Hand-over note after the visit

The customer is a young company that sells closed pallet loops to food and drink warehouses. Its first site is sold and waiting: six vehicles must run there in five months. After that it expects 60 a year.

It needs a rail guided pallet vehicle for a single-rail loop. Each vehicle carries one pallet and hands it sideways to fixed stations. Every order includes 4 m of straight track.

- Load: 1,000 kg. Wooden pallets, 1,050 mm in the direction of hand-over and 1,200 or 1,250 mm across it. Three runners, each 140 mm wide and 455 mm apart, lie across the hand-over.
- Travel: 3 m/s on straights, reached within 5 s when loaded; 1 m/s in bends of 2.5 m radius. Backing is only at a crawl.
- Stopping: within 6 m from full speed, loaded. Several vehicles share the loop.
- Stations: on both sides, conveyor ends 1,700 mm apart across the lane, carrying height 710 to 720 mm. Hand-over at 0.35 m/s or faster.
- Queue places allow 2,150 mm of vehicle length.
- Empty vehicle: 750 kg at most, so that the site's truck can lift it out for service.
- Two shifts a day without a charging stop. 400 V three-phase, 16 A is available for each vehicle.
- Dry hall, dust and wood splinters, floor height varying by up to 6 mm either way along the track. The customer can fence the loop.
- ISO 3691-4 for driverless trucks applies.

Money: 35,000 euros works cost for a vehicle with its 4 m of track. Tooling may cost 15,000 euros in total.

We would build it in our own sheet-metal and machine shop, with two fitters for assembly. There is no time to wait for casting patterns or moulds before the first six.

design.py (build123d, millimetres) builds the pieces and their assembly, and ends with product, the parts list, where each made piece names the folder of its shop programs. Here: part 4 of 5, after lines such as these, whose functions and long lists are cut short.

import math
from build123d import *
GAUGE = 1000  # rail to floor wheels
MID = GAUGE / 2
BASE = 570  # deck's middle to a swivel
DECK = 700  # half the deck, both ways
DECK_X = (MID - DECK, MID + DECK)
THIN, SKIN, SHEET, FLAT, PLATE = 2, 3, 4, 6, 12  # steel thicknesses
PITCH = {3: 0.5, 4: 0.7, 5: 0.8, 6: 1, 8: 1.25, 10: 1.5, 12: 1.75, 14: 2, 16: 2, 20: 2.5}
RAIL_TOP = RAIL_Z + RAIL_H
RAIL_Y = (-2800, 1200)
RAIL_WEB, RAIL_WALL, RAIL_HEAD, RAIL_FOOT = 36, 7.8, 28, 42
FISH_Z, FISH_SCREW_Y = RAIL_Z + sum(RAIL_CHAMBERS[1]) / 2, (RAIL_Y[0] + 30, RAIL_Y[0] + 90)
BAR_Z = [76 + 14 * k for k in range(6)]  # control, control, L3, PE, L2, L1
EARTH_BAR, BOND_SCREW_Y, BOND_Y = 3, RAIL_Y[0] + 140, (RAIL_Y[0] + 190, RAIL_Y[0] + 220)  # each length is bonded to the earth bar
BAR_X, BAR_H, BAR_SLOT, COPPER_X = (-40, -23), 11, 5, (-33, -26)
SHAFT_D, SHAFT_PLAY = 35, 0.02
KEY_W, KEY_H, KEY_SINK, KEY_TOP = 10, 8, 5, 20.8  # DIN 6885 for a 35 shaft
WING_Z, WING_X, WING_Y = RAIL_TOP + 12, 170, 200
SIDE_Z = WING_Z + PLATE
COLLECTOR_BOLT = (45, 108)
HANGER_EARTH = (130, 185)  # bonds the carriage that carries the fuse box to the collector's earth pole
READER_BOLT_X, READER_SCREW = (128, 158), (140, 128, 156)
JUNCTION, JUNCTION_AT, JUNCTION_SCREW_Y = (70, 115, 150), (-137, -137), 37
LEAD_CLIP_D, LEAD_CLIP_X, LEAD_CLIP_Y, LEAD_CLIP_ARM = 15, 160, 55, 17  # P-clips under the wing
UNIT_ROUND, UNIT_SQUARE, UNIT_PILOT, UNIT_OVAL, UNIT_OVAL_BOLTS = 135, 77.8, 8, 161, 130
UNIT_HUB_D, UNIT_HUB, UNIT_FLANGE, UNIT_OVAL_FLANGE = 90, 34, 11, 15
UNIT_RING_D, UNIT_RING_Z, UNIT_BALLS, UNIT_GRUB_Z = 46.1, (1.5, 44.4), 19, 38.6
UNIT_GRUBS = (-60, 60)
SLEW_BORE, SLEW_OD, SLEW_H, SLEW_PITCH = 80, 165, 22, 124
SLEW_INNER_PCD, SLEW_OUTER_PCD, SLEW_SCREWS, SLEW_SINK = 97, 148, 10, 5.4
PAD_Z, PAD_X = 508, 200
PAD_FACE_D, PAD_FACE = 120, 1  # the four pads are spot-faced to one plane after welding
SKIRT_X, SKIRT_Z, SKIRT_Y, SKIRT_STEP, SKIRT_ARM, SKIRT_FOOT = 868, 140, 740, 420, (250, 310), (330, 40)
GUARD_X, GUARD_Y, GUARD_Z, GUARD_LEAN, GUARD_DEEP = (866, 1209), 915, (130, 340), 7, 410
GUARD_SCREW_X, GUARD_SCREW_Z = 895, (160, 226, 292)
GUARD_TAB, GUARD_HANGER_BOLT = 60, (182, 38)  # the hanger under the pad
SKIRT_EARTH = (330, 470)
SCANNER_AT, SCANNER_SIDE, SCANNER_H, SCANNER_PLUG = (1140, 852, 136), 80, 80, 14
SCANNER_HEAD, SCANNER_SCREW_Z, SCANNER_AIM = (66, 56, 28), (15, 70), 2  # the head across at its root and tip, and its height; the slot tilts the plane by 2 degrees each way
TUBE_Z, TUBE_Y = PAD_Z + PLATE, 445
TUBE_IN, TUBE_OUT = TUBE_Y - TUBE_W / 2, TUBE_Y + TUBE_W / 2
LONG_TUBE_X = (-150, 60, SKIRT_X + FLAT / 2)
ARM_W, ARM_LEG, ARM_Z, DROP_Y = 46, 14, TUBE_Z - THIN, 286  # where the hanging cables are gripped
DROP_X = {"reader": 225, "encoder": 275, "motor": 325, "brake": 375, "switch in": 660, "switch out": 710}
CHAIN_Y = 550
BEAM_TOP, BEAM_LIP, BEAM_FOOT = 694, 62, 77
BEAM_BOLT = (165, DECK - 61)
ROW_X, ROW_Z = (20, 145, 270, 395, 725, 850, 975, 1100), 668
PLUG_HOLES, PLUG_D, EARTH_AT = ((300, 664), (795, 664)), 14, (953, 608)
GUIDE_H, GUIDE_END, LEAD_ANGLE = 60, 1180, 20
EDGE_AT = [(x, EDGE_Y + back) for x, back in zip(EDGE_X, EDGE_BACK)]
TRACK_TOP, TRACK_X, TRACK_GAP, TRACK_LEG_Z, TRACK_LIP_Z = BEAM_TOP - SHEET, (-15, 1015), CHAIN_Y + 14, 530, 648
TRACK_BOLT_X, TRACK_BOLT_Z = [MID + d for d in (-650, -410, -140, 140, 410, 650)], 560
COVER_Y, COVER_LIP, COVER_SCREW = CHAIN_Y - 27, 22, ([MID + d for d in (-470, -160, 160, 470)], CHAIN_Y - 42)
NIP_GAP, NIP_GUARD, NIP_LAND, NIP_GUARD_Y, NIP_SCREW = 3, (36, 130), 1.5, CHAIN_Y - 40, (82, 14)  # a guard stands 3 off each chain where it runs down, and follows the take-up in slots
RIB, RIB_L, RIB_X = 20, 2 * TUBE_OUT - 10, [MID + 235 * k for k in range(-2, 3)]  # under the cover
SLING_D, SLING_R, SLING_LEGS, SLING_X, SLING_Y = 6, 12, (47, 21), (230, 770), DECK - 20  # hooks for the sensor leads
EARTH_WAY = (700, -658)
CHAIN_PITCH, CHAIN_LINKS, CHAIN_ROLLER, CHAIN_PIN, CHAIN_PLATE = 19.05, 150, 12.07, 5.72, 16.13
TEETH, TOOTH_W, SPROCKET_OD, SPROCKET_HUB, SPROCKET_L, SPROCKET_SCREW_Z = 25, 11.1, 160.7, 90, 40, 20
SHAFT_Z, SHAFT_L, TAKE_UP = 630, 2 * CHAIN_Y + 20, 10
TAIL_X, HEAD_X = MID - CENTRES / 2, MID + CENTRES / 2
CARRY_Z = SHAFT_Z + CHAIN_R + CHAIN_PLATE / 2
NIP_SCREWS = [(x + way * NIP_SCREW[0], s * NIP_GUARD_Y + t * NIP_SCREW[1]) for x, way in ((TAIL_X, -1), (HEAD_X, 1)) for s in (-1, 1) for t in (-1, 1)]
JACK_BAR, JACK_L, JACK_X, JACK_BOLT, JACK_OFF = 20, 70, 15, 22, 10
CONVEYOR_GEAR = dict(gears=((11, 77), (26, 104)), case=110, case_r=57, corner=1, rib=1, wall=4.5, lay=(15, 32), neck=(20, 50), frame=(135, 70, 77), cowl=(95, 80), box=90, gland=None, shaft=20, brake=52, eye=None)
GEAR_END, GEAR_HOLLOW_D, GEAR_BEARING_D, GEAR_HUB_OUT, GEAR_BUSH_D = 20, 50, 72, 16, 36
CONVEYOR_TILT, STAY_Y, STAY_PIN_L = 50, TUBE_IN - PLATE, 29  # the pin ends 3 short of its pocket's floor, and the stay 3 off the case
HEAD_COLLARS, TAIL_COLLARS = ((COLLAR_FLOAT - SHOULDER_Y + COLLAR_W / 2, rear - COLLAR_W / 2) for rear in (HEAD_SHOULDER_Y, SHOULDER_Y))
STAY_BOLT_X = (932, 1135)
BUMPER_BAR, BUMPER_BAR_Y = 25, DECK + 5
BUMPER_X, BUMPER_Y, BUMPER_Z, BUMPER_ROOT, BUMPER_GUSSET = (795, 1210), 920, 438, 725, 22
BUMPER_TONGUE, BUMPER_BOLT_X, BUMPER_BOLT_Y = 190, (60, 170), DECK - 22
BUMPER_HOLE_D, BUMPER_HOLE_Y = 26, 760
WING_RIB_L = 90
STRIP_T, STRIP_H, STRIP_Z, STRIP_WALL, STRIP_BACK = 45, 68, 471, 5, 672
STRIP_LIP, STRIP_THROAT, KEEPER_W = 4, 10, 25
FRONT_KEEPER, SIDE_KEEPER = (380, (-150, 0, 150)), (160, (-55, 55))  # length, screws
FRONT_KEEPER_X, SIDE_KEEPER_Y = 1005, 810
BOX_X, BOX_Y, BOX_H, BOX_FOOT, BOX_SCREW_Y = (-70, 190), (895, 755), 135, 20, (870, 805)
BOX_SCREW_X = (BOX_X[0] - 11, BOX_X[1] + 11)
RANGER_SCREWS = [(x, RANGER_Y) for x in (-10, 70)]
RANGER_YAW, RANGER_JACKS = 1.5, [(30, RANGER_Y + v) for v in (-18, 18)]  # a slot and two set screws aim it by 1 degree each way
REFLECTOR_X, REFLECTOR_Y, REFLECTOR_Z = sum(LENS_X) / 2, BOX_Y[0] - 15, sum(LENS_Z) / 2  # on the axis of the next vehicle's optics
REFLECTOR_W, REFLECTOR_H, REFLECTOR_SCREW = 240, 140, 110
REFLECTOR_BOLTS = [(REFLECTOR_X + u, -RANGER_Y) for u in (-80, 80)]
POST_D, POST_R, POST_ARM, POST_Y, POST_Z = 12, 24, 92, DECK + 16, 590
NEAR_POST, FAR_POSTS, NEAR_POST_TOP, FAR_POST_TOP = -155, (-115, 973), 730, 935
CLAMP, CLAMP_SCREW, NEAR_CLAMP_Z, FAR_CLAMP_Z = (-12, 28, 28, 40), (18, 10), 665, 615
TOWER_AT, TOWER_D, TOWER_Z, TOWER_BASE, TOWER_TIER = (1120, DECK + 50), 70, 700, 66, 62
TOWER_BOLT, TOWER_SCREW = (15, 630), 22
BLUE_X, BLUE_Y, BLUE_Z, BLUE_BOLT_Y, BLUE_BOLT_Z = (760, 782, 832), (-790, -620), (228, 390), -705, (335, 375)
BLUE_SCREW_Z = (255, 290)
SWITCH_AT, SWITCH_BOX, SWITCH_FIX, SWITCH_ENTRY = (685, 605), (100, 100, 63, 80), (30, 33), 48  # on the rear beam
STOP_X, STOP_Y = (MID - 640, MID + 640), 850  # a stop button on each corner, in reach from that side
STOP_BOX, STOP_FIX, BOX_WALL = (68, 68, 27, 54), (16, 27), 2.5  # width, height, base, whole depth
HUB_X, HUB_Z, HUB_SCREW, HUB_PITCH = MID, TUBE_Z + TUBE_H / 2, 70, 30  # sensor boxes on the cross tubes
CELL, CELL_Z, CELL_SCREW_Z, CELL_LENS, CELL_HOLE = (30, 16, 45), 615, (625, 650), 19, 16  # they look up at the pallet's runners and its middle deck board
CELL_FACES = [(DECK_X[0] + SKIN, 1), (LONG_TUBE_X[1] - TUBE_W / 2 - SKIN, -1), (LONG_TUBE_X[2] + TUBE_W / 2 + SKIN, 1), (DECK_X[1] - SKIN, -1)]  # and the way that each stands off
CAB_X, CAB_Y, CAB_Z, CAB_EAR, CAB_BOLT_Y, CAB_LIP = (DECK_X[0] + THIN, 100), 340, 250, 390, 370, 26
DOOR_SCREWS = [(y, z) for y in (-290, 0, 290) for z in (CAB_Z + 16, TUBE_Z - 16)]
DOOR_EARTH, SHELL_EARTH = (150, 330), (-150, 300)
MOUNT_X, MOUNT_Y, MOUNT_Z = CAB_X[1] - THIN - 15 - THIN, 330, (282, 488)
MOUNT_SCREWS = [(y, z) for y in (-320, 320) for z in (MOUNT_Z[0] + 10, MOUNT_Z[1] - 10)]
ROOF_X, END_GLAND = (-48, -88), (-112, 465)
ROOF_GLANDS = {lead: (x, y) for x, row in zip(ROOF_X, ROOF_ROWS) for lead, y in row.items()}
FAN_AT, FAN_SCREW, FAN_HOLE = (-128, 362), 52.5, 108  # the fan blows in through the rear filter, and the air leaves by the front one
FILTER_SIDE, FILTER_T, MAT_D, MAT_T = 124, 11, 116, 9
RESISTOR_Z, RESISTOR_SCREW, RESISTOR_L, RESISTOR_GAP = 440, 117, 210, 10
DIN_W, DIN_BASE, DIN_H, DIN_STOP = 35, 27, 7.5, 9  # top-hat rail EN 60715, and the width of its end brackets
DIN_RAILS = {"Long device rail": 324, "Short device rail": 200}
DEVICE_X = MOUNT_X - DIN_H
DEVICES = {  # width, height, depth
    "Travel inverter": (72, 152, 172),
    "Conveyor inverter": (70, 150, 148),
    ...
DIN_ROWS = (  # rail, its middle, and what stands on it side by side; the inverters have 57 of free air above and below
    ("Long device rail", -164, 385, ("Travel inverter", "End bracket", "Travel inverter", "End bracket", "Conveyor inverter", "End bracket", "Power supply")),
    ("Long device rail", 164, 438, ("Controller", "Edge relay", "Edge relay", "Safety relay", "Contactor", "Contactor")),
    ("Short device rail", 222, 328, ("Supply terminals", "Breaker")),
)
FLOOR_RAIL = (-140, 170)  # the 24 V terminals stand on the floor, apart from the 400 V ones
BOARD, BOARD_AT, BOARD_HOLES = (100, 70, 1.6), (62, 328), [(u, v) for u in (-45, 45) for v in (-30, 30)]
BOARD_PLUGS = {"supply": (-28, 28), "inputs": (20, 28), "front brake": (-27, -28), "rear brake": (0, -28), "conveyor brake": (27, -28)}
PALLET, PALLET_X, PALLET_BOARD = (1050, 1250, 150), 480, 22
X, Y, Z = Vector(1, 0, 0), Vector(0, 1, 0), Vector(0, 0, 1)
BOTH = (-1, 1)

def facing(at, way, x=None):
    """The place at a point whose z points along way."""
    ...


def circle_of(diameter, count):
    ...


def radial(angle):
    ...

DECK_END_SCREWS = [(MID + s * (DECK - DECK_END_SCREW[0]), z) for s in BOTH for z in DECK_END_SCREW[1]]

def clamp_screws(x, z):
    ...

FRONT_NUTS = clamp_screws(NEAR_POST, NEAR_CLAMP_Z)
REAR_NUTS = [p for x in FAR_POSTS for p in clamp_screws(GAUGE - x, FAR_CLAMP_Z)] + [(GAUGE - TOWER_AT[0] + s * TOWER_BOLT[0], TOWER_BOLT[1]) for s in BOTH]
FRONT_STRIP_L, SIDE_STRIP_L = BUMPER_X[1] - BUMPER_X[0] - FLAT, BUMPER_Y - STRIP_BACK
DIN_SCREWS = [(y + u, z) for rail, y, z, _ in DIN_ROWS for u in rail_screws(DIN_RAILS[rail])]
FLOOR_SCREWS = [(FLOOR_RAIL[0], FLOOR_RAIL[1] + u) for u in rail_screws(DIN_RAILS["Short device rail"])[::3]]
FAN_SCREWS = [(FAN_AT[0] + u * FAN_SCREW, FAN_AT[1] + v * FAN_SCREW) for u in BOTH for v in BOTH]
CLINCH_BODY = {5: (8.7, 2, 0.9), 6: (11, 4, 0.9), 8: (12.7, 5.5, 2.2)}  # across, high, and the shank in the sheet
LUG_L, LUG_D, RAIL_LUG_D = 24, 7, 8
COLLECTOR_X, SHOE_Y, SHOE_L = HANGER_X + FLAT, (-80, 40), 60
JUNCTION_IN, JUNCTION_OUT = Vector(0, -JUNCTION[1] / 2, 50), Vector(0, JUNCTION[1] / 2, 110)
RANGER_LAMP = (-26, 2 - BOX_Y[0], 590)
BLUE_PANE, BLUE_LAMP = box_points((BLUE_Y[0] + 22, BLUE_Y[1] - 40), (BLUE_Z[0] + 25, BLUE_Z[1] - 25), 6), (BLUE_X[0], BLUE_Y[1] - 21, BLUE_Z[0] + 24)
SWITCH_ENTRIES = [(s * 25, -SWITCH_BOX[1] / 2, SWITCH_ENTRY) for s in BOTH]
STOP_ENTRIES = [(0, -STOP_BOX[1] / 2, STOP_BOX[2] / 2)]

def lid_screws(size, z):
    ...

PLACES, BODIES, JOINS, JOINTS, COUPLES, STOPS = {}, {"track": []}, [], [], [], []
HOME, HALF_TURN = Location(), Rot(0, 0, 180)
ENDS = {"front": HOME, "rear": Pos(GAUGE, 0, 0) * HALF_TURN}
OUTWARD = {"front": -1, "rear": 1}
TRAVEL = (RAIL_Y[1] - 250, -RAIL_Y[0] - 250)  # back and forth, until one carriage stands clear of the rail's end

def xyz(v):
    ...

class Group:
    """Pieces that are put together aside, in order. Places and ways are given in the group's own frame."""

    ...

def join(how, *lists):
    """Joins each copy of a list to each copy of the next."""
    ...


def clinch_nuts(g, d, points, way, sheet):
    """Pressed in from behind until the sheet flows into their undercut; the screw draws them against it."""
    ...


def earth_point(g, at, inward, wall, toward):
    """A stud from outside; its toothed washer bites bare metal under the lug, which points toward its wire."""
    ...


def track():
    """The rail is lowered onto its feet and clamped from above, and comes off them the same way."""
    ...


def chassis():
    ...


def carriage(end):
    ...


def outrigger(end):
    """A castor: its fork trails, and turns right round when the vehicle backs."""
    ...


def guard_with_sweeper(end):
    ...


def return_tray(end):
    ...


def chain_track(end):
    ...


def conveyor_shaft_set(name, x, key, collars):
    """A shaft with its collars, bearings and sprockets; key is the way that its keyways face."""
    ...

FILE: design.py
def conveyor(g):
    for end in ENDS:
        rail = chain_track(end)
        g.take(rail, Z * 200)
        g.take(return_tray(end), Y * OUTWARD[end] * 260)
        g.screw("Bolt M8x16", [rail.point((x, -TUBE_OUT - SHEET - SKIN * (TRACK_X[0] < x < TRACK_X[1]), TRACK_BOLT_Z)) for x in TRACK_BOLT_X], Y * OUTWARD[end])
    for name, x, key, collars in (("head shaft", HEAD_X, Z.rotate(Axis.Y, 180 / TEETH), HEAD_COLLARS), ("tail shaft", TAIL_X, Z, TAIL_COLLARS)):
        g.take(conveyor_shaft_set(name, x, key, collars), Z * 300)
        for s in BOTH:
            ears = [x + t * UNIT_OVAL_BOLTS / 2 for t in BOTH]
            g.screw("Bolt M14x35", [(u, s * (TUBE_OUT - UNIT_OVAL_FLANGE), SHAFT_Z) for u in ears], Y * -s)
            for piece, y in (("Washer M14", 0), ("Nut M14", 2.5)):
                g.screw(piece, [(u, s * (TUBE_OUT + SHEET + y), SHAFT_Z) for u in ears], Y * s, Z * 120)
    g.screw("Bolt M8x25", [(x, STAY_Y, TRACK_BOLT_Z) for x in STAY_BOLT_X], -Y)
    for s in BOTH:
        y = s * (TUBE_OUT - JACK_OFF)
        g.screw("Nut M10", [(JACK_X + JACK_BAR / 2, y, SHAFT_Z)], X)
        g.screw("Bolt M10x60", [(TAIL_X + UNIT_OVAL / 2 + 60, y, SHAFT_Z)], X)
        g.steps.append({"put": g.place("Chain", facing((TAIL_X, s * CHAIN_Y, SHAFT_Z), -Y, X)), "in_place": "wound"})
    COUPLES.extend({"follows": "tail shaft", "drive": "head shaft", "between": [f"Sprocket-{k + 2}", f"Sprocket-{k}"], "belt": f"Chain-{k}"} for k in (1, 2))


def beam_with_guide(end):
    out, g = OUTWARD[end], Group(f"{end} beam", "chassis")
    beam = g.fit(f"{end.title()} beam", [ENDS[end]])
    spot = Pos(0, 0, BEAM_TOP + GUIDE_H / 2) * Rot(90 + 90 * out, 0, 0)
    guide = g.fit("Pallet guide", [spot], Z * 30)
    join("weld", g.fit("Guide shoe", [spot], X * 80), guide, beam, g.fit("Lead hook", [Plane(origin=(x, out * SLING_Y, TUBE_Z + SHEET), x_dir=Z, z_dir=X * -out).location for x in SLING_X], Z * -60))
    clinch_nuts(g, 8, [(x + s * BEAM_BOLT[0], out * BEAM_BOLT[1], TUBE_Z + SHEET) for x in (0, GAUGE) for s in BOTH], Z, beam)
    clinch_nuts(g, 6, [(ENDS[end] * Pos(x, SHEET - DECK, z)).position for x, z in (FRONT_NUTS if end == "front" else REAR_NUTS)], Y * -out, beam)
    rollers = []
    for k, (x, y) in enumerate(EDGE_AT):
        at, body = (x, out * y, BEAM_TOP + SHEET), f"{end} edge roller {k + 1}"
        rollers += g.place("Edge roller", Pos(at), body=body)
        g.hinge(body, "chassis", at, Z)
    g.put(rollers, Y * -out * 80)
    join("press", g.fit("Roller pin", [Pos(x, out * y, BEAM_TOP) for x, y in EDGE_AT], Z * 80), guide)
    if end == "front":
        earth_point(g, Vector(EARTH_AT[0], -DECK, EARTH_AT[1]), Y, SHEET, -X)
        join("snap", g.fit("Grommet", [facing((*EARTH_WAY, TUBE_Z + SHEET), -Z)], Z * -40), beam)
    return g


def deck_cell(g, x, s):
    """On the face at x, by two screws from behind."""
    g.fit("Deck cell", [Pos(x, 0, 0) * Rot(0, 0, 90 - 90 * s)], X * s * 20)
    g.screw("Cap screw M3x10", [(x - s * SKIN, 0, z) for z in CELL_SCREW_Z], X * -s)


def deck_end(end):
    g = Group(f"{end} deck end", "chassis", ENDS[end])
    sheet = g.fit("Deck end", [HOME])
    for s in BOTH:
        clinch_nuts(g, 6, [(x, s * (DECK - SHEET - SKIN), z) for x, z in DECK_END_SCREWS if x > MID], Y * -s, sheet)
    deck_cell(g, *CELL_FACES[-1])
    return g


def deck_cover():
    g = Group("deck cover", "chassis")
    sheet, top = g.fit("Deck cover", [HOME]), TRACK_TOP + THIN
    join("weld", sheet, g.fit("Cover rib", [Pos(x, 0, TRACK_TOP - RIB / 2) for x in RIB_X], Z * -40))
    clinch_nuts(g, 6, [(x, y, TRACK_TOP) for x, y in NIP_SCREWS], -Z, sheet)
    g.fit("Nip guard", [Pos(x, s * NIP_GUARD_Y, top) * turn for x, turn in ((TAIL_X, HALF_TURN), (HEAD_X, HOME)) for s in BOTH], Z * 30)
    g.screw("Button screw M6x12", [(x, y, top + FLAT) for x, y in NIP_SCREWS], Z)
    return g


def switch_box(g, name, spot, size, fix, entries, knob, body, screw):
    """A bought switch in its box, on the face at spot. Gives the place of its lid."""
    lid, out = spot * Pos(0, 0, size[3]), (spot * Pos(Z)).position - spot.position
    box = Group(f"{body} box", "chassis", spot)
    box.fit(f"{name} base", [HOME])
    box.fit("Cable gland", [facing(p, -Y, X) for p in entries], Y * -40)
    g.take(box, out * 280)
    g.fit("Cap screw M4x8", [spot * Pos(s * fix[0], s * fix[1], BOX_WALL) for s in BOTH], out * 260)
    g.put(g.place(f"{name} lid", lid) + g.place(f"{name} {knob}", lid, body=body), out * 220)
    g.screw(screw, [(lid * Pos(p)).position for p in lid_screws(size, 0)], out)
    return lid


def switches(g):
    """The main switch on the rear beam, and a stop button on each wing."""
    lid = switch_box(g, "Main switch", facing((SWITCH_AT[0], DECK, SWITCH_AT[1]), Y, -X), SWITCH_BOX, (-SWITCH_FIX[0], SWITCH_FIX[1]), SWITCH_ENTRIES, "knob", "main switch", "Cap screw M4x25")
    g.hinge("main switch", "chassis", lid.position, -Y, range=[-90, 0], holds_by=["Main switch knob-1", "Main switch lid-1"])
    for k, (end, side, x) in enumerate([(end, side, x) for end in ("rear", "front") for side, x in zip(("left", "right"), STOP_X)], 1):
        body, out = f"{end} {side} stop button", OUTWARD[end]
        lid = switch_box(g, "Stop button", Pos(x, out * STOP_Y, PAD_Z) * Rot(0, 0, 90 - 90 * out), STOP_BOX, STOP_FIX, STOP_ENTRIES, "head", body, "Cap screw M4x35")
        JOINTS.append({"name": body, "type": "slide", "on": "chassis", "moves": body, "at": xyz(lid.position), "axis": xyz(-Z), "range": [0, 5], "holds_by": [f"Stop button head-{k}", f"Stop button lid-{k}"]})


def bumper(end):
    g = Group(f"{end} bumper", "chassis", ENDS[end])
    bar = g.fit("Bumper bar", [HOME])
    wings = [g.fit(wing, [HOME], Z * -30) for wing in (("Right wing", "Sensor wing") if end == "front" else ("Reflector wing", "Left wing"))]
    join("weld", wings[0], bar, wings[1])
    roots, ribs = [Vector(MID + s * (DECK - BUMPER_BAR / 2), -BUMPER_BAR_Y - BUMPER_BAR, PAD_Z + BUMPER_BAR / 2) for s in BOTH[::-1]], []
    for root, wing in zip(roots, wings):
        ribs.append(g.fit("Wing rib", [Pos(root)], Z * 40))
        join("weld", wing, ribs[-1], bar)
    if end == "front":
        clinch_nuts(g, 6, [(x, -y, PAD_Z - SHEET) for x in BOX_SCREW_X for y in BOX_SCREW_Y], -Z, wings[1])
    else:
        clinch_nuts(g, 6, [(GAUGE - x, -y, PAD_Z - SHEET) for x, y in REFLECTOR_BOLTS], -Z, wings[0])
    for x, s in zip(DECK_X, BOTH):
        join("press", g.fit("Tube plug", [facing((x, -BUMPER_BAR_Y - BUMPER_BAR / 2, PAD_Z + BUMPER_BAR / 2), X * s, Y)], X * s * 40), bar)
    for root, rib in zip(roots, ribs):
        join("press", g.fit("Tube plug", [facing(root - Y * WING_RIB_L, -Y, X)], Y * -40), rib)
    for x, wing in zip((GAUGE, 0), wings):
        join("snap", g.fit("Grommet", [Pos(x, -BUMPER_HOLE_Y, PAD_Z - SHEET)], Z * 40), wing)
    for s in BOTH:
        corner = Vector(MID + s * (BUMPER_X[1] - MID), -BUMPER_Y, STRIP_Z)
        for kind, along, outward, back, (_, screws) in (("Front", X * s, -Y, BUMPER_X[1] - FRONT_KEEPER_X, FRONT_KEEPER), ("Side", -Y, X * s, BUMPER_Y - SIDE_KEEPER_Y, SIDE_KEEPER)):
            edge = Group(f"{end} {kind.lower()} edge {(3 + s) // 2}", "chassis", g.frame * facing(corner, along, outward))
            strip = edge.fit(f"{kind} strip", [HOME])
            edge.fit(f"{kind} keeper", [Pos(STRIP_LIP, 0, -back)], Z * -450)
            join("glue", edge.fit(f"{kind} contact strip", [HOME], Z * -450), strip)  # drawn in, and bonded at its ends only
            join("glue", edge.fit("Strip cap", [Pos(0, 0, -FLAT - (FRONT_STRIP_L if kind == "Front" else SIDE_STRIP_L))], Z * -30), strip)
            g.take(edge, outward * 80)
            g.screw("Bolt M6x16", [corner + along * (u - back) - outward * SHEET for u in screws], -outward)
    if end == "front":
        g.put(g.place("Distance sensor", HOME) + g.place("Sensor window", HOME) + g.place("Sensor lamp", facing(RANGER_LAMP, -Y)), Z * 60)
        for piece, z in (("Washer M6", 0), ("Bolt M6x16", 1.6)):
            g.screw(piece, [(x, y, PAD_Z - SHEET - z) for x, y in RANGER_SCREWS], -Z)
        g.screw("Set screw M6x10", [(x, y, PAD_Z - 10) for x, y in RANGER_JACKS], -Z)
        g.fit("Sensor box", [HOME], Y * -230)
        g.screw("Button screw M6x12", [(x, -y, PAD_Z + THIN) for x in BOX_SCREW_X for y in BOX_SCREW_Y], Z)
    else:
        target = Group("reflector", "chassis")
        target.fit("Reflector bracket", [HOME])
        target.fit("Reflector", [HOME], Y * 30)
        for piece, y, way in (("Cap screw M4x16", 6, Y), ("Lock nut M4", -SKIN, -Y)):
            target.screw(piece, [(REFLECTOR_X + s * REFLECTOR_SCREW, REFLECTOR_Y + y, REFLECTOR_Z) for s in BOTH], way)
        g.take(target, Z * 60)
        g.screw("Button screw M6x12", [(GAUGE - x, -y, PAD_Z + SKIN) for x, y in REFLECTOR_BOLTS], Z)
    return g


def row_of(middle, names):
    """The devices of one rail between their end brackets, each with its y."""
    names = ("End bracket", *names, "End bracket")
    widths = [DEVICES[name][0] if name in DEVICES else DIN_STOP for name in names]
    return [(name, middle - sum(widths) / 2 + sum(widths[:k]) + widths[k] / 2) for k, name in enumerate(names)]


def on_plate(y, z):
    return facing((DEVICE_X, y, z), -X, -Y)


def on_floor(y):
    return facing((FLOOR_RAIL[0], y, CAB_Z + THIN + DIN_H), Z, -Y)


DEVICE_AT = {device: [on_plate(y, z) for _, middle, z, names in DIN_ROWS for name, y in row_of(middle, names) if name == device] for device in DEVICES}
DEVICE_AT["Terminal strip"] = [on_floor(FLOOR_RAIL[1])]


def fill_rail(g, row, spot_at, out):
    for name, y in row:
        g.fit(name, [spot_at(y)], out)
        if name == "End bracket":
            head, foot = ((spot_at(y) * Pos(0, 0, z)).position for z in (17 - DIN_H, 0))
            g.screw("Set screw M4x16", [head], (head - foot).normalized())


def cabinet():
    g = Group("cabinet", "chassis")
    shell = g.fit("Cabinet shell", [HOME])
    lid = Group("cabinet roof", "chassis")
    roof = lid.fit("Cabinet roof", [HOME])
    for group, sheet, points, free in ((g, shell, DOOR_SCREWS[::2], Z * 260), (lid, roof, DOOR_SCREWS[1::2], Z * -60)):
        join("press", group.fit("Clinch nut M5", [facing((CAB_X[0] + THIN, y, z), X) for y, z in points], X * 10, free), sheet)
    clinch_nuts(g, 5, [(CAB_X[1] - THIN, s * RESISTOR_SCREW, RESISTOR_Z) for s in BOTH], -X, shell)
    ends = g.fit("Cabinet end", [Pos(0, s * (CAB_Y - THIN / 2), 0) for s in BOTH], Z * 300)
    g.take(lid, Z * 60)
    join("weld", shell, ends, roof, shell)
    for points, way in (([Vector(x, y, TUBE_Z) for x, y in ROOF_GLANDS.values()], Z), *(([Vector(END_GLAND[0], s * CAB_Y, END_GLAND[1])], Y * s) for s in BOTH)):
        g.fit("Cable gland", [facing(p, way) for p in points], way * 70)
        g.fit("Gland nut", [facing(p - way * THIN, -way) for p in points], way * -40)
    g.fit("Braking resistor", [facing((CAB_X[1], 0, RESISTOR_Z), X, Y)], X * 30)
    g.screw("Button screw M5x8", [(CAB_X[1] + 2, s * RESISTOR_SCREW, RESISTOR_Z) for s in BOTH], X)
    earth_point(g, Vector(*SHELL_EARTH, CAB_Z), Z, THIN, X)
    g.fit("Plate standoff", [facing((MOUNT_X + THIN, y, z), X) for y, z in MOUNT_SCREWS], X * -320)
    g.screw("Button screw M6x8", [(CAB_X[1], y, z) for y, z in MOUNT_SCREWS], X)

    plate = Group("mounting plate", "chassis")
    plate.fit("Mounting plate", [HOME])
    for rail, y, z, _ in DIN_ROWS:
        plate.fit(rail, [facing((MOUNT_X, y, z), -X, -Y)], X * -30)
    plate.screw("Cap screw M4x8", [(MOUNT_X - 1, y, z) for y, z in DIN_SCREWS], -X)
    plate.screw("Lock nut M4", [(MOUNT_X + THIN, y, z) for y, z in DIN_SCREWS], X)
    for rail, middle, z, names in DIN_ROWS:
        out = int(math.copysign(1, middle))
        fill_rail(plate, row_of(middle, names)[::out], lambda y: on_plate(y, z), Y * out * (DIN_RAILS[rail] + 40))
    posts = [Vector(MOUNT_X, BOARD_AT[0] + u, BOARD_AT[1] + v) for u, v in BOARD_HOLES]
    plate.fit("Board standoff", [facing(p, -X) for p in posts], X * -200)
    plate.screw("Cap screw M3x6", [p + X * THIN for p in posts], X)
    plate.fit("Brake board", [facing((MOUNT_X - 10, *BOARD_AT), -X, -Y)], X * -200)
    plate.screw("Cap screw M3x6", [p - X * (10 + BOARD[2]) for p in posts], -X)
    g.take(plate, X * -330)
    g.screw("Button screw M6x8", [(MOUNT_X, y, z) for y, z in MOUNT_SCREWS], -X)
    strip = Group("floor rail", "chassis")
    strip.fit("Short device rail", [on_floor(FLOOR_RAIL[1]) * Pos(0, 0, -DIN_H)])
    fill_rail(strip, row_of(FLOOR_RAIL[1], ["Terminal strip"]), on_floor, Y * (DIN_RAILS["Short device rail"] + 40))
    g.take(strip, Z * 60, X * -120)
    g.screw("Cap screw M4x8", [(x, y, CAB_Z) for x, y in FLOOR_SCREWS], -Z)
    g.screw("Lock nut M4", [(x, y, CAB_Z + THIN + 1) for x, y in FLOOR_SCREWS], Z)
    g.fit("Cabinet fan", [facing((FAN_AT[0], CAB_Y - THIN, FAN_AT[1]), -Y, X)], X * -180)
    for s in BOTH:
        spot = facing((FAN_AT[0], s * CAB_Y, FAN_AT[1]), Y * s, X)
        g.put(g.place("Filter frame", spot) + g.place("Filter mat", spot), Y * s * 40)
        g.screw("Cap screw M4x25", [(x, s * (CAB_Y + FILTER_T), z) for x, z in FAN_SCREWS], Y * s)
    g.fit("Lock nut M4", [facing((x, THIN - CAB_Y, z), Y) for x, z in FAN_SCREWS], Y * 14, X * -150)

    door, face = Group("door", "chassis"), CAB_X[0] - THIN
    door.fit("Cabinet door", [HOME])
    earth_point(door, Vector(face, *DOOR_EARTH), X, THIN, -Y)
    g.take(door, X * -90)
    g.screw("Button screw M5x8", [(face, y, z) for y, z in DOOR_SCREWS], -X)
    return g


PHOTOCELLS = [("front", NEAR_POST, NEAR_CLAMP_Z, NEAR_POST_TOP)] + [("rear", x, FAR_CLAMP_Z, FAR_POST_TOP) for x in FAR_POSTS]


def photocell_at(end, x, top):
    return Vector(x - POST_ARM + 12, OUTWARD[end] * POST_Y, top)


def sensors(g):
    for end, x, z, top in PHOTOCELLS:
        out = OUTWARD[end]
        turn, clamp, eye = Rot(0, 0, 90 + 90 * out), Vector(x, out * POST_Y, z), photocell_at(end, x, top)
        g.fit("Post clamp", [Pos(clamp) * turn], Y * out * 250)
        g.screw("Cap screw M6x40", [clamp + Vector(-out * u, out * (CLAMP[2] + DECK - POST_Y), v) for u, v in clamp_screws(0, 0)], Y * out)
        g.fit("Short post" if end == "front" else "Tall post", [Pos(x, out * POST_Y, POST_Z)], Z * 200)
        g.screw("Set screw M5x6", [clamp + Y * out * POST_D], Y * out)
        g.fit("Photocell", [Pos(eye) * turn], X * -60)
        g.screw("Set screw M5x6", [eye - Z * POST_D], -Z)
    tower, foot = Group("signal tower", "chassis"), Vector(*TOWER_AT, TOWER_Z)
    tower.fit("Tower bracket", [HOME])
    tower.put(tower.place("Tower body", Pos(foot)) + [tower.place(f"{colour} lamp", Pos(foot + Z * (TOWER_BASE + k * TOWER_TIER)))[0] for k, colour in enumerate(("Blue", "Green", "Red"))], Z * 40)
    tower.screw("Cap screw M4x16", [foot + Vector(s * TOWER_SCREW, 0, -FLAT) for s in BOTH], -Z)
    g.take(tower, Y * 280)
    g.screw("Bolt M6x16", [(TOWER_AT[0] + s * TOWER_BOLT[0], DECK + FLAT, TOWER_BOLT[1]) for s in BOTH], Y)
    optics = Group("optical unit", "chassis")
    optics.fit("Optics bracket", [HOME])
    optics.put([optics.place(part, HOME)[0] for part in ("Optics body", "Optics frame", "Optics pane", "Optics window")] + optics.place("Optics lamp", facing(BLUE_LAMP, -X)), X * -40)
    optics.screw("Bolt M6x12", [(BLUE_X[2] + SKIN, BLUE_BOLT_Y, z) for z in BLUE_SCREW_Z], X)
    g.take(optics, X * -30, Z * -420)
    for piece, x in (("Washer M6", 0), ("Bolt M6x12", 1.6)):
        g.fit(piece, [facing((SKIRT_X - SKIN - x, BLUE_BOLT_Y, z), -X) for z in BLUE_BOLT_Z], X * -14, Y * -60)


def vehicle():
    g = Group("vehicle", "chassis")
    g.take(chassis())
    for x, s in CELL_FACES[1:3]:
        deck_cell(g, x, s)
    g.take(cabinet(), Z * -450)
    g.screw("Bolt M8x12", [(x, s * CAB_BOLT_Y, TUBE_Z - THIN) for x in LONG_TUBE_X[:2] for s in BOTH], -Z, Z * -400)
    for end, frame in ENDS.items():
        out = OUTWARD[end]
        for x, unit in ((0, carriage(end)), (GAUGE, outrigger(end))):
            g.take(unit, Z * -420)
            g.screw("Cap screw M5x45", [(x + u, out * BASE + v, TUBE_Z - PAD_FACE) for u, v in circle_of(SLEW_INNER_PCD, SLEW_SCREWS)], Z)
        g.take(guard_with_sweeper(end), Y * out * 500)
        g.screw("Button screw M8x16", [(GUARD_SCREW_X, out * (GUARD_Y + SKIN), z) for z in GUARD_SCREW_Z], Y * out)
        g.screw("Bolt M8x12", [(GAUGE + GUARD_HANGER_BOLT[0], out * (BASE - GUARD_HANGER_BOLT[1]), PAD_Z - SKIN)], -Z)
        g.fit("Sensor hub", [frame * facing((HUB_X, -TUBE_IN, HUB_Z), Y, X)], Z * 100)
        g.screw("Cap screw M4x16", [(frame * Pos(HUB_X + s * HUB_SCREW, 12 - TUBE_IN, HUB_Z)).position for s in BOTH], Y * -out)
    conveyor(g)
    for end, frame in ENDS.items():
        out = OUTWARD[end]
        g.take(beam_with_guide(end), Y * out * 350)
        g.screw("Bolt M8x25", [(x + s * BEAM_BOLT[0], out * BEAM_BOLT[1], PAD_Z) for x in (0, GAUGE) for s in BOTH], -Z)
        g.screw("Button screw M8x16", [(frame * Pos(x, -DECK, ROW_Z)).position for x in ROW_X], Y * out)
    for end in ENDS:
        g.take(deck_end(end), X * -OUTWARD[end] * 100)
    for end in ENDS:
        out = OUTWARD[end]
        g.screw("Button screw M6x12", [(x, out * DECK, z) for x, z in DECK_END_SCREWS], Y * out)
        g.take(bumper(end), Y * out * 330)
        g.screw("Bolt M8x12", [(x + s * u, out * BUMPER_BOLT_Y, PAD_Z - SHEET) for x in (0, GAUGE) for s in BOTH for u in BUMPER_BOLT_X], -Z, Z * -68, Y * out * 350)
    sensors(g)
    switches(g)
    g.take(deck_cover(), Z * 360)
    g.screw("Button screw M6x12", [(x, s * COVER_SCREW[1], TRACK_TOP + THIN) for x in COVER_SCREW[0] for s in BOTH], Z)
    return g


def installation():
    g = Group("installation", "pallet")
    JOINTS.append({"name": "travel", "type": "slide", "on": "track", "moves": "chassis", "at": [0, 0, RAIL_TOP], "axis": [0, -1, 0], "range": [-TRAVEL[0], TRAVEL[1]], "comes_out": True, "lifts_off": True})
    g.take(track())
    g.take(vehicle(), Y * (RAIL_Y[1] + 1100))
    pallet = g.fit("Pallet", [Pos(PALLET_X, 0, CARRY_Z)], Z * 400)
    top = Pos(PALLET_X, 0, CARRY_Z + PALLET[2])
    cartons = g.place("Cartons", top)
    g.put(cartons + g.place("Carton straps", top), Z * 300)
    join("rests", cartons, pallet)
    JOINTS.append({"name": "transfer", "type": "slide", "on": "chassis", "moves": "pallet", "at": [PALLET_X, 0, round(CARRY_Z, 2)], "axis": [1, 0, 0], "range": [-PALLET[0] - 250, PALLET[0] + 250], "loose": True})
    return g


def copies(name, piece):
    return [spot * piece for spot in PLACES[name]]


GREY, YELLOW, MOTOR_GREY, ZINC = "#565a66 paint", "#e3b800 paint", "#666e78 paint", "zinc steel"
STEEL, SHEET_STEEL = "mild steel S235", "steel DC01"
MADE = {
    (STEEL, GREY): "Cross tube, Long tube, Thread bush, Swivel pad, Skirt, Cable hook, Lead hook, Cell strap, Swivel seat, Stop lug, Carriage side, Carriage wing, Collector hanger, Carriage end, Reader plate, Fork cheek, "
                   "Fork tie, Front guard, Rear guard, Scanner bracket, Front beam, Rear beam, Pallet guide, Guide shoe, Chain track, Return tray, Torque stay, Stay pin, Deck end, Nip guard, Cover rib, Reflector bracket, Tower bracket",
    (STEEL, YELLOW): "Bumper bar, Wing rib, Right wing, Sensor wing, Left wing, Reflector wing",
    (STEEL, ZINC): "Rail foot, Rail packer, Rail clamp, Fishplate, Swivel boss, Scraper keeper, Axle spacer, Shaft spacer, Axle washer, Roller spacer, Tread cover, Sweeper keeper, Jack block, Front keeper, Side keeper",
    (STEEL, "black paint"): "Optics bracket",
    (SHEET_STEEL, GREY): "Cable arm, Deck cover, Cabinet shell, Cabinet roof, Cabinet end, Cabinet door",
    (SHEET_STEEL, YELLOW): "Sensor box",
    ("galvanised steel DX51D", ZINC): "Mounting plate, Swivel shim",
    ("steel C45", "blackened steel"): "Drive axle, Torque pin, Short stud, Long stud, Fork pin",
    ("steel C45", ZINC): "Short post, Tall post",
    ("steel C45", "steel"): "Head shaft, Tail shaft",
    ("aluminium 6063-T6", "aluminium"): "Rail",
    ("aluminium 6061-T6", "aluminium"): "Post clamp",
    ("acetal (POM)", "white plastic"): "Edge roller",
    ("HDPE", "black plastic"): "Wear strip",
    ("rubber NBR", "black rubber"): "Rail scraper, Sweeper",
    ("rubber EPDM", "black rubber"): "Front strip, Side strip, Strip cap",
    ("FR4", "green plastic"): "Brake board",
}
STANDARDS = {"Bolt": "ISO4017", "Cap screw": "ISO4762", "Button screw": "ISO7380", "Sunk screw": "ISO10642", "Set screw": "ISO4026", "Nut": "ISO4032", "Lock nut": "ISO10511", "Washer": "ISO7089"}


def tapped(d, points, way, depth, pitch=None, male=False):
    return [{"male": male, "d": d, "pitch": pitch or PITCH[d], "from": xyz(p), "to": xyz(Vector(p) + way * depth)} for p in points]


def unit(name, *parts):
    """The parts of one bought unit: piece, material, finish, grams and any threads."""
    return {piece: {"bought": name, "material": material, "finish": finish, "grams": grams, **({"threads": threads[0]} if threads else {})} for piece, material, finish, grams, *threads in parts}

def bought():
    grubs = [thread for angle in UNIT_GRUBS for thread in tapped(8, [radial(angle) * UNIT_RING_D / 2 + Z * UNIT_GRUB_Z], -radial(angle), (UNIT_RING_D - SHAFT_D) / 2)]
    gears, plastic = "case-hardening steel 16MnCr5", "PC-ABS V0"
    devices = {
        "Travel inverter": ("vector inverter 400 V 2.2 kW, 5.6 A, 8.4 A peak, encoder input, brake chopper, safe torque off, needs 50 free above and below", "#3a3d42", 1600),
        "Conveyor inverter": ("inverter 400 V 0.75 kW, 2.4 A, 3.6 A peak, safe torque off, needs 50 free above and below", "#3a3d42", 1100),
        "Power supply": ("power supply 400 V to 24 V 10 A, 240 W", "#b9bcc0", 1000),
        "Controller": ("programmable safety controller 24 V, 32 fail-safe inputs, 4 test pulse outputs, 16 outputs, fieldbus", "#4d5a66", 550),
        "Edge relay": ("safety edge relay 24 V, watches two 8k2 edges for press, break and short, two NC outputs, category 3", "#c8402a", 180),
        "Safety relay": ("safety relay 24 V, two channels, three contacts of 6 A, category 3", "#e3c000", 200),
        "Contactor": ("contactor 3-pole 18 A, coil 24 V, mirror contact", "#d8d8d4", 480),
        "Breaker": ("circuit breaker 3-pole C16", "#d8d8d4", 360),
        "Terminal strip": ("terminal strip 24 V, 20 double-deck terminals 2.5 mm2 at pitch 5.2, 4 fuse terminals at pitch 6.2, end plates", "#9a9da0", 380),
        "Supply terminals": ("terminal strip 500 V, 9 ways 6 mm2 at pitch 8.2, four of them earth, finger-safe, with warning covers on the live three", "#9a9da0", 170),
    }
    pieces = {
        **unit("parallel-shaft helical gearbox, ratio 6.25, hollow shaft 35, with brake motor 400 V 2.2 kW, spring brake 16 N m, and encoder",
               ("Travel gear case", "cast iron", MOTOR_GREY, 12000), ("Travel gear bearings", "bearing steel 100Cr6", "steel", 900), ("Travel gear output", gears, "steel", 4000), ("Travel layshaft", gears, "steel", 2800),
               ("Travel torque bush", "rubber NR", "black rubber", 15), ("Travel motor frame", "aluminium A380", MOTOR_GREY, 4500), ("Travel stator", "electrical steel M400-50A", "copper", 10000),
               ("Travel rotor", "steel C45", "steel", 7000), ("Travel brake", STEEL, "blackened steel", 4200), ("Travel fan cowl", SHEET_STEEL, MOTOR_GREY, 1200), ("Travel encoder", "aluminium 6061-T6", "aluminium", 300),
               ("Encoder gland", "PA6", "white plastic", 12)),
        **unit("parallel-shaft helical gearbox, ratio 28, hollow shaft 35, with brake motor 400 V 0.75 kW",
               ("Conveyor gear case", "cast iron", MOTOR_GREY, 6000), ("Conveyor gear bearings", "bearing steel 100Cr6", "steel", 650),
               ("Conveyor gear output", gears, "steel", 2400, tapped(8, [(-GEAR_HOLLOW_D / 2, 0, CONVEYOR_GEAR["case"] + GEAR_HUB_OUT - 7)], X, (GEAR_HOLLOW_D - SHAFT_D) / 2)), ("Conveyor layshaft", gears, "steel", 1100),
               ("Conveyor torque bush", "rubber NR", "black rubber", 15), ("Conveyor motor frame", "aluminium A380", MOTOR_GREY, 2500), ("Conveyor stator", "electrical steel M400-50A", "copper", 4000),
               ("Conveyor rotor", "steel C45", "steel", 2600), ("Conveyor brake", STEEL, "blackened steel", 1900), ("Conveyor fan cowl", SHEET_STEEL, MOTOR_GREY, 600)),
        **unit("piloted round flange bearing UCFC207 with sealed insert, bore 35, spigot 90 h8", ("Axle bearing housing", "cast iron", GREY, 1400), ("Axle bearing ring", "bearing steel 100Cr6", "bright steel", 216, grubs)),
        **unit("two-bolt flange bearing UCFL207 with sealed insert, bore 35", ("Conveyor bearing housing", "cast iron", "green paint", 1034), ("Conveyor bearing ring", "bearing steel 100Cr6", "bright steel", 216, grubs)),
        **unit("bolted crossed roller bearing 80 x 165 x 22, static 50.9 kN", ("Swivel outer ring", "bearing steel 100Cr6", "bright steel", 1479),
               ("Swivel inner ring", "bearing steel 100Cr6", "bright steel", 1121, tapped(5, [(u, v, SLEW_H) for u, v in circle_of(SLEW_INNER_PCD, SLEW_SCREWS)], -Z, SLEW_H))),
        **unit("drive wheel 250 x 55, polyurethane cast on an iron centre, bore 35 H7, keyway 10, 1200 kg", ("Drive hub", "cast iron", GREY, 6600), ("Drive tyre", "TPU", "#4a4038 plastic", 950)),
        **unit("guide roller 80 x 24, polyurethane cast on a steel hub, seat 47 N7 for a ball bearing, 250 kg", ("Roller hub", STEEL, ZINC, 260), ("Roller tyre", "TPU", "#4a4038 plastic", 57)),
        **unit("crowned polyurethane wheel 300 x 60, bore 25, ball-bearing, cast iron centre, 1500 kg", ("Floor wheel centre", "cast iron", GREY, 7200), ("Floor wheel tread", "TPU", "#6b4a3c plastic", 950),
               ("Floor wheel bearings", "bearing steel 100Cr6", "bright steel", 330)),
        **unit("sprocket 12B-1, 25 teeth, bore 35, keyway 10", ("Sprocket", "steel C45", "blackened steel", 2600, tapped(8, [(SPROCKET_HUB / 2, 0, SPROCKET_SCREW_Z)], -X, SPROCKET_HUB / 2 - KEY_TOP))),
        **unit(f"roller chain 12B-1, simplex, {CHAIN_LINKS} pitches", ("Chain", "steel C45", "steel", 3500)),
        **unit("insulated conductor rail, 6 poles at pitch 14, 500 V 100 A, 4 m, with hanger clips and an earth terminal", ("Conductor clip", "PA6", "black plastic", 25), ("Conductor sheath", "PVC", "#35594c plastic", 620),
               ("Earth sheath", "PVC", "#b9b13a plastic", 620), ("Conductor", "copper", "copper", 1250), ("Earth terminal", "copper", "tin", 10)),
        **unit("self-adhesive barcode tape 47 wide, pitch 30", ("Barcode tape", "PET", "#c9cbc8 plastic", 40)),
        **unit("current collector, 6 poles, double sprung shoes, 500 V 2 x 20 A", ("Collector", "PA6-GF30", "black plastic", 700, tapped(8, [(COLLECTOR_X, s * COLLECTOR_BOLT[0], COLLECTOR_BOLT[1]) for s in BOTH], X, 14)),
               ("Collector shoe", "copper", "copper", 18)),
        **unit("fuse box 70 x 115 x 150, 500 V, three fuses 20 A gG 10 x 38, terminals, two M20 glands, IP65", ("Junction box", "aluminium A380", MOTOR_GREY, 950, tapped(6, [(0, s * JUNCTION_SCREW_Y, 0) for s in BOTH], Z, 12))),
        **unit("barcode positioning reader 24 V 4 W", ("Barcode reader", "aluminium A380", "#2c2e33 paint", 400, tapped(6, [(READER_SCREW[0], -WING_Y, z) for z in READER_SCREW[1:]], Y, 12))),
        **unit("optical distance sensor 24 V 5 W, 20 m", ("Distance sensor", plastic, "white plastic", 850, tapped(6, [(x, y, PAD_Z) for x, y in RANGER_SCREWS], Z, 14)), ("Sensor window", "PC", "#23222e plastic", 10),
               ("Sensor lamp", "PC", "#5e2238 plastic", 5)),
        **unit("prismatic reflector 240 x 140", ("Reflector", "acrylic", "#d9d9d9 plastic", 200)),
        **unit("optical obstacle scanner 24 V 6 W, warning field 15 m, two outputs", ("Optics body", "aluminium A380", "black paint", 900, tapped(6, [(BLUE_X[2], BLUE_BOLT_Y, z) for z in BLUE_SCREW_Z], -X, 12)),
               ("Optics frame", plastic, "#2a6cc4 plastic", 250), ("Optics pane", "PC", "#6f7480 plastic", 40), ("Optics window", "PC", "#23222e plastic", 7), ("Optics lamp", "PC", "#e0203c plastic", 5)),
        **unit("safety laser scanner 24 V 7 W, 270 degrees, protective field 7 m, two fail-safe outputs, M12 plug",
               ("Scanner body", "aluminium A380", "black paint", 750, tapped(5, [(-SCANNER_SIDE / 2, 0, z) for z in SCANNER_SCREW_Z], X, 12)), ("Scanner head", "PC", "#3a3d42 plastic", 60)),
        **unit("diffuse photocell 24 V 1 W, 1.5 m, with clamp for a 12 rod", ("Photocell", "PBT-GF30", "#8d9094 plastic", 70, tapped(5, [(0, 0, -POST_D)], Z, POST_D / 2 - 0.1))),
        **unit("photocell 24 V 1 W with background suppression, 250 mm, M8 plug", ("Deck cell", "PBT-GF30", "#2a5fa8 plastic", 30, tapped(3, [(0, 0, z) for z in CELL_SCREW_Z], X, 9))),
        **unit("safety edge contact strip 24 V, 8k2 end resistor, 400 long", ("Front contact strip", "TPE", "black rubber", 60)),
        **unit("safety edge contact strip 24 V, 240 long", ("Side contact strip", "TPE", "black rubber", 35)),
        **unit("signal tower 70, three tiers, 24 V 3 W", ("Tower body", plastic, "black plastic", 330, tapped(4, [(s * TOWER_SCREW, 0, 0) for s in BOTH], Z, 12)), ("Blue lamp", "PC", "#1650d0 plastic", 75),
               ("Green lamp", "PC", "#0f6a55 plastic", 75), ("Red lamp", "PC", "#b0182a plastic", 75)),
        **unit("sensor distribution box 24 V, eight M12 sockets of two signals", ("Sensor hub", "PBT-GF30", "black plastic", 230)),
        **unit("braking resistor 100 ohm 300 W, aluminium-housed, with thermal switch", ("Braking resistor", "aluminium 6063-T6", "aluminium", 750)),
        **unit("fan 24 V 4 W, 120 square, 135 m3/h, with threaded inserts", ("Cabinet fan", "PBT-GF30", "black plastic", 160, tapped(4, [(u * FAN_SCREW, v * FAN_SCREW, 0) for u in BOTH for v in BOTH], Z, 25))),
        **unit("air filter for a 120 fan, vent grille with a washable G3 mat", ("Filter frame", "ABS V0", "black plastic", 50), ("Filter mat", "foam", "#8a8d90 plastic", 4)),
        **unit("emergency stop station 68 x 68, latching, two NC contacts, 24 V 4 A, IP65",
               ("Stop button base", "PC", "#3a3d42 plastic", 60, tapped(20, STOP_ENTRIES, Y, BOX_WALL, 1.5) + tapped(4, lid_screws(STOP_BOX, STOP_BOX[2]), -Z, 12)),
               ("Stop button lid", "PC", "yellow plastic", 95), ("Stop button head", "PA6", "red plastic", 20)),
        **unit("enclosed load-break switch 3-pole 400 V 32 A, 100 x 100, IP65, with detent",
               ("Main switch base", "PC", "#b9bcc0 plastic", 290, tapped(20, SWITCH_ENTRIES, Y, BOX_WALL, 1.5) + tapped(4, lid_screws(SWITCH_BOX, SWITCH_BOX[2]), -Z, 12)),
               ("Main switch lid", "PC", "yellow plastic", 75), ("Main switch knob", "PA6", "red plastic", 15)),
        **unit("cable gland M20 x 1.5, cable 7 to 13 mm, nylon, IP68", ("Cable gland", "PA6", "black plastic", 11, tapped(20, [(0, 0, 0)], -Z, 9, 1.5, True))),
        **unit("gland lock nut M20 x 1.5, nylon", ("Gland nut", "PA6", "black plastic", 2, tapped(20, [(0, 0, 0)], Z, 6, 1.5))),
        **unit("brass spacer M6, 15 long, tapped through", ("Plate standoff", "brass C360", "brass", 8, tapped(6, [(0, 0, 0)], Z, 15))),
        **unit("brass spacer M3, 10 long, tapped through", ("Board standoff", "brass C360", "brass", 2, tapped(3, [(0, 0, 0)], Z, 10))),
        **unit("parallel key DIN6885 A 10 x 8 x 50, steel C45", ("Long key", "steel C45", "bright steel", 30)),
        **unit("parallel key DIN6885 A 10 x 8 x 32, steel C45", ("Short key", "steel C45", "bright steel", 19)),
        **unit("shaft circlip DIN 471 20 x 1.2, groove 19 x 1.3", ("Circlip", "spring steel", "blackened steel", 1.3)),
        **unit("self-clinching nut M8, for sheet from 2.3", ("Clinch nut M8", "steel C45", ZINC, 4, tapped(8, [(0, 0, -CLINCH_BODY[8][2])], Z, sum(CLINCH_BODY[8][1:])))),
        **unit("wedge lock washer DIN 25201 M12, glued pair", ("Wedge lock washer", "steel C45", ZINC, 2.5)),
        **unit("shim washer DIN 988 35 x 45 x 1", ("Axle shim", SHEET_STEEL, "bright steel", 5)),
        **unit("shim washer DIN 988 25 x 35 x 1", ("Fork shim", SHEET_STEEL, "bright steel", 4)),
        **unit("pull-out dowel pin ISO 8735 8 m6 x 60, hardened and ground, tapped M5", ("Roller pin", "bearing steel 100Cr6", "bright steel", 22)),
        **unit("grooved pin ISO 8745 5 x 20", ("Creep pin", "free-cutting steel 11SMnPb30", "bright steel", 3)),
        **unit("shaft collar DIN 705 B 35, 56 x 16, drilled for an 8 pin", ("Shaft collar", "free-cutting steel 11SMnPb30", "bright steel", 180)),
        **unit("grooved pin ISO 8745 8 x 55", ("Collar pin", "free-cutting steel 11SMnPb30", "bright steel", 21)),
        **unit("rubber-lined P-clip DIN 3016, 15 x 15, for M6", ("Cable clip", SHEET_STEEL, ZINC, 10)),
        **unit("slotted top-hat rail EN 60715 35 x 7.5, 324 long", ("Long device rail", SHEET_STEEL, ZINC, 110)),
        **unit("slotted top-hat rail EN 60715 35 x 7.5, 200 long", ("Short device rail", SHEET_STEEL, ZINC, 68)),
        **unit("screw-down end bracket for a 35 rail", ("End bracket", "PA6", "#9a9da0 plastic", 12, tapped(4, [(0, 0, 0)], Z, 10))),
        **unit("toothed lock washer DIN 6798 A 8.4", ("Earth lock washer", "spring steel", ZINC, 0.7)),
        **unit("crimp ring lug M8, 6 mm2", ("Earth lug", "copper", "tin", 3)),
        **unit("crimp ring lug M8, 16 mm2, tinned", ("Rail lug", "copper", "tin", 4)),
        **unit("push-in rubber grommet 18 in a 26 hole, wall 4", ("Grommet", "rubber EPDM", "black rubber", 3)),
        **unit("plug for square tube 25 x 25 x 2", ("Tube plug", "HDPE", "black plastic", 3)),
        "Earth stud": {"bought": "ISO4017 M8x16"},
        "Roller bearing outer": {"bought": "BEARING 6204"},
        "Roller bearing inner": {"bought": "BEARING 6204"},
        "Clinch nut M5": {"bought": "CLINCH M5"},
        "Clinch nut M6": {"bought": "CLINCH M6"},
        "Pallet": {"bought": "wooden pallet 1050 x 1250", "material": "pine", "finish": "pine", "grams": 28000, "prop": True},
        "Cartons": {"bought": "strapped cartons, without what they hold", "material": "card", "finish": "#a98562 paint", "grams": 20000, "prop": True},
        "Carton straps": {"bought": "strapped cartons, without what they hold", "material": "PP", "finish": "white plastic", "grams": 250, "prop": True},
    }
    for piece, (name, colour, grams) in devices.items():
        pieces.update(unit(f"{name}, snaps on a 35 rail", (piece, plastic, f"{colour} plastic", grams)))
    for piece in PLACES:
        kind, _, size = piece.rpartition(" ")
        if kind in STANDARDS and size[0] == "M":
            pieces[piece] = {"bought": f"{STANDARDS[kind]} {size}", "finish": ZINC}
    return pieces


# Cables


def run(d, body, *corners):
    """Points and directions along straight runs on one body, with the corners rounded at four diameters."""
    corners = [Vector(c) for c in corners]
    ways = [(b - a).normalized() for a, b in zip(corners, corners[1:])]
    points = [(corners[0], ways[0])]
    for corner, before, after in zip(corners[1:], ways, ways[1:]):
        reach = 4 * d * math.tan(math.radians(before.get_angle(after)) / 2)
        points += [(corner - before * reach, before), (corner + after * reach, after)]
    return [[body, xyz(at), xyz(way)] for at, way in points + [(corners[-1], ways[-1])]]


def cable(d, *runs, finish="black rubber"):
    """Each run is a body and its corners; from one run to the next the cable hangs free."""
    return {"d": d, "finish": finish, "through": [point for body, *corners in runs for point in run(d, body, *corners)]}


def fixed(d, *corners, finish="black rubber"):
    return cable(d, ("chassis", *corners), finish=finish)


def terminal(name, k, side, copy=0):
    wide, high, deep = DEVICES[name]
    return (DEVICE_AT[name][copy] * Pos((k + 0.5) * wide / max(wide // 14, 2) - wide / 2, side * 0.4 * high, deep - 12)).position


def plug(name):
    u, v = BOARD_PLUGS[name]
    return Vector(MOUNT_X - 10 - BOARD[2], BOARD_AT[0] - u, BOARD_AT[1] + v)


def front_entry(gland_name, start, z):
    """From a plug or terminal on a device's front, up through a roof gland, to the height of the run under the deck."""
    x, y = ROOF_GLANDS[gland_name]
    return start, (x, start.Y, start.Z), (x, y, min(start.Z + 80, 480)), (x, y, z)


def inverter_entry(gland_name, start, z):
    """The same from an inverter's lower terminals: up its front, where the screen is clamped, and over its top."""
    (x, y), front, over = ROOF_GLANDS[gland_name], ROOF_X[0] - 92, TUBE_Z - 47
    return start, (front, start.Y, start.Z), (front, y, over), (x, y, over), (x, y, z)


def floor_entry(gland_name, start, z):
    x, y = ROOF_GLANDS[gland_name]
    return start, start + Z * 50, (x, y, 470), (x, y, z)


def to_drop(entry, lead, out, below=35):
    """On from a roof gland, across under the deck, and down through the gland of a cable arm."""
    (_, lane_y, z), x, y = entry[-1], DROP_X[lead], out * DROP_Y
    return "chassis", *entry, (x - 100, lane_y, z), (x, y, z), (x, y, ARM_Z - below)


def cabinet_wires():
    inverters, edges = [("Travel inverter", 0), ("Travel inverter", 1), ("Conveyor inverter", 0)], range(len(DEVICE_AT["Edge relay"]))
    power = [(terminal("Breaker", 2, -1), terminal("Contactor", 1, 1, 1)), (terminal("Contactor", 1, -1, 1), terminal("Contactor", 1, 1)), (terminal("Breaker", 1, -1), terminal("Power supply", 0, 1))]
    power += [(terminal("Contactor", k, -1), terminal(name, 0, 1, copy)) for k, (name, copy) in enumerate(inverters)]
    power += [(terminal("Travel inverter", 1, 1), terminal("Travel inverter", 1, 1, 1))]
    control = [(terminal("Safety relay", 0, 1), terminal("Contactor", 0, 1)), (terminal("Safety relay", 0, 1), terminal("Contactor", 0, 1, 1)), (terminal("Safety relay", 1, -1), plug("supply")),
               (terminal("Safety relay", 1, 1), terminal("Controller", 3, 1)), (terminal("Controller", 4, -1), plug("inputs")), (terminal("Supply terminals", 4, 1), terminal("Controller", 1, -1))]
    control += [(terminal("Controller", 7 - k, 1), terminal(name, 2, 1, copy)) for k, (name, copy) in enumerate(inverters)]
    control += [(terminal("Edge relay", 0, 1, k), terminal("Controller", 1 + k, 1)) for k in edges]
    wires, fronts = [], [(spot * Pos(0, 0, DEVICES[name][2])).position for name in DEVICES if name != "Terminal strip" for spot in DEVICE_AT[name]]
    for d, colour, pairs in ((5, "black rubber", power), (3, "blue plastic", control)):
        for k, (a, b) in enumerate(pairs):
            x = min(a.X, b.X, *(front.X for front in fronts if min(a.Y, b.Y) < front.Y < max(a.Y, b.Y))) - 26 - 2 * k
            wires.append(fixed(d, a, (x, a.Y, a.Z), (x, b.Y, b.Z), b, finish=colour))
    fed = [terminal("Power supply", 0, -1), terminal("Controller", 0, -1), *(terminal("Edge relay", 1, -1, k) for k in edges), terminal("Safety relay", 0, -1)]
    for k, b in enumerate(fed):
        a = terminal("Terminal strip", 8 - k, 1)
        wires.append(fixed(3, a, a + Z * 35, (a.X + 25, b.Y, b.Z), b, finish="blue plastic"))
    fan, strip = Vector(FAN_AT[0] + 55, CAB_Y - THIN - 25, FAN_AT[1] + 35), terminal("Terminal strip", 0, 1)
    wires.append(fixed(3, fan, fan - Y * 30, (strip.X, strip.Y, fan.Z), strip))
    link, (x, z), resistor = terminal("Travel inverter", 4, 1, 1), END_GLAND, CAB_X[1] + RESISTOR_GAP + 15
    wires.append(fixed(7, link, (x - 44, link.Y, link.Z), (x - 44, 100, z + 20), (x, 290, z), (x, 420, z), (resistor + 45, 420, RESISTOR_Z), (resistor, 200, RESISTOR_Z), (resistor, RESISTOR_L / 2, RESISTOR_Z)))
    return wires


def supply_cables():
    box, (x, z), end = Vector(JUNCTION_AT[0], JUNCTION_AT[1] - BASE, SIDE_Z), END_GLAND, terminal("Supply terminals", 3, -1)
    inlet, outlet, inside = box + JUNCTION_IN, box + JUNCTION_OUT, CAB_X[0] + 24
    # From the fuse box to the cabinet it hangs in a loop of 410; its glands stand 370 apart at full swing
    loop = (box.X, outlet.Y + 70, outlet.Z), (box.X, outlet.Y + 125, outlet.Z - 75), (box.X + 10, outlet.Y + 190, outlet.Z - 10)
    cables = [cable(12, ("front carriage", (box.X, -70 - BASE, 110), (box.X, inlet.Y - 80, 110), inlet - Y * 80, inlet)),
              cable(12, ("front carriage", outlet, *loop), ("chassis", (x, -CAB_Y - 85, z - 70), (x, -CAB_Y - 75, z), (x, 35 - CAB_Y, z), (inside, -270, z), (inside, 0, z - 40), (-100, end.Y, end.Z), end))]
    y, low = DECK + SWITCH_ENTRY, ARM_Z - 75
    for lead, start, high in (("switch in", terminal("Supply terminals", 0, 1), 648), ("switch out", terminal("Breaker", 1, 1), 662)):
        x = DROP_X[lead]
        cables.append(cable(10, (*to_drop(front_entry(lead, start, high), lead, 1)[:-1], (x, DROP_Y, low), (x, y, low), (x, y, SWITCH_AT[1] - SWITCH_BOX[1] / 2 + BOX_WALL))))
    return cables


def earth_wires():
    """From the earth terminals to the cabinet, its door and the chassis, and on from there to the front beam; from the collector to its carriage; and a flat braid of 16 mm2 from the earth bar to the rail."""
    rise, green = 4.3, "green plastic"
    floor, door = Vector(SHELL_EARTH[0] + LUG_L, SHELL_EARTH[1], CAB_Z + THIN + rise), Vector(CAB_X[0] + rise, DOOR_EARTH[0] - LUG_L, DOOR_EARTH[1])
    front, rear = (Vector(SKIRT_X - rise, s * SKIRT_EARTH[0] - LUG_L, SKIRT_EARTH[1]) for s in BOTH)
    beam, y = Vector(EARTH_AT[0] - LUG_L, SHEET + rise - DECK, EARTH_AT[1]), ROOF_GLANDS["earth"][1]
    to_floor, to_door, to_chassis = (terminal("Supply terminals", k, side) for k, side in ((0, -1), (4, -1), (3, 1)))
    hanger = Vector(COLLECTOR_X + rise, HANGER_EARTH[0] - BASE - LUG_L, HANGER_EARTH[1])
    lug, bar = Vector(-RAIL_WEB / 2 - rise, BOND_SCREW_Y + LUG_L, FISH_Z), Vector((BAR_X[1] - RAIL_WEB / 2) / 2, sum(BOND_Y) / 2, BAR_Z[EARTH_BAR] + BAR_SLOT / 2)
    return [cable(3, ("track", lug, (bar.X, bar.Y, lug.Z), bar), finish=green),
            cable(4, ("front carriage", hanger, (COLLECTOR_X + 14, 40 - BASE, hanger.Z), (COLLECTOR_X + 14, 40 - BASE, BAR_Z[-1] + 12)), finish=green),
            fixed(4, to_floor, to_floor - X * 40, floor + X * 40, floor, finish=green),
            fixed(4, to_door, to_door - X * 30, (-70, 190, CAB_Z + 20), (-70, 20, CAB_Z + 20), (door.X + 25, 20, door.Z), door - Y * 50, door, finish=green),  # long enough to set the door aside
            fixed(7, *front_entry("earth", to_chassis, 590), (780, y, 590), (780, y, rear.Z), (rear.X, y, rear.Z), rear, finish=green),
            fixed(7, front, front - Y * 60, (EARTH_WAY[0], -560, front.Z - 15), (*EARTH_WAY, front.Z - 15), (*EARTH_WAY, beam.Z), (EARTH_WAY[0] + 90, beam.Y, beam.Z), beam, finish=green)]


def through_clips(shift, out):
    """Along the underside of a carriage's wing."""
    x, z = LEAD_CLIP_X + shift, WING_Z - LEAD_CLIP_D / 2 - 2.8
    return (x + 40 + 4 * shift, out * (BASE - 240), z - 4), (x, out * (BASE - 90), z), (x, out * (BASE + 98 + 3 * shift), z)


def slack_lead(d, entry, lead, end, port):
    """From its cable arm a lead hangs in one bight to the motor: 680 between its glands, which stand 560 apart at full swing. At the other full swing it stays 90 or more over the floor."""
    out, x = OUTWARD[end], DROP_X[lead]
    wide, low = x / 4 + 428, port.Z / 2 + 42
    bight = [((x + 2 * wide) / 3 + 10, out * 410, low), (wide, out * 530, (2 * low + port.Z) / 3), port + X * 27, port]
    ways = [Vector(0.6, out * 0.8, -0.1), Vector(-0.1, out * 0.7, 0.7), -X, -X]
    hanging = cable(d, to_drop(entry, lead, out, 90))
    hanging["through"] += [[f"{end} carriage", xyz(at), xyz(way.normalized())] for at, way in zip(bight, ways)]
    return hanging
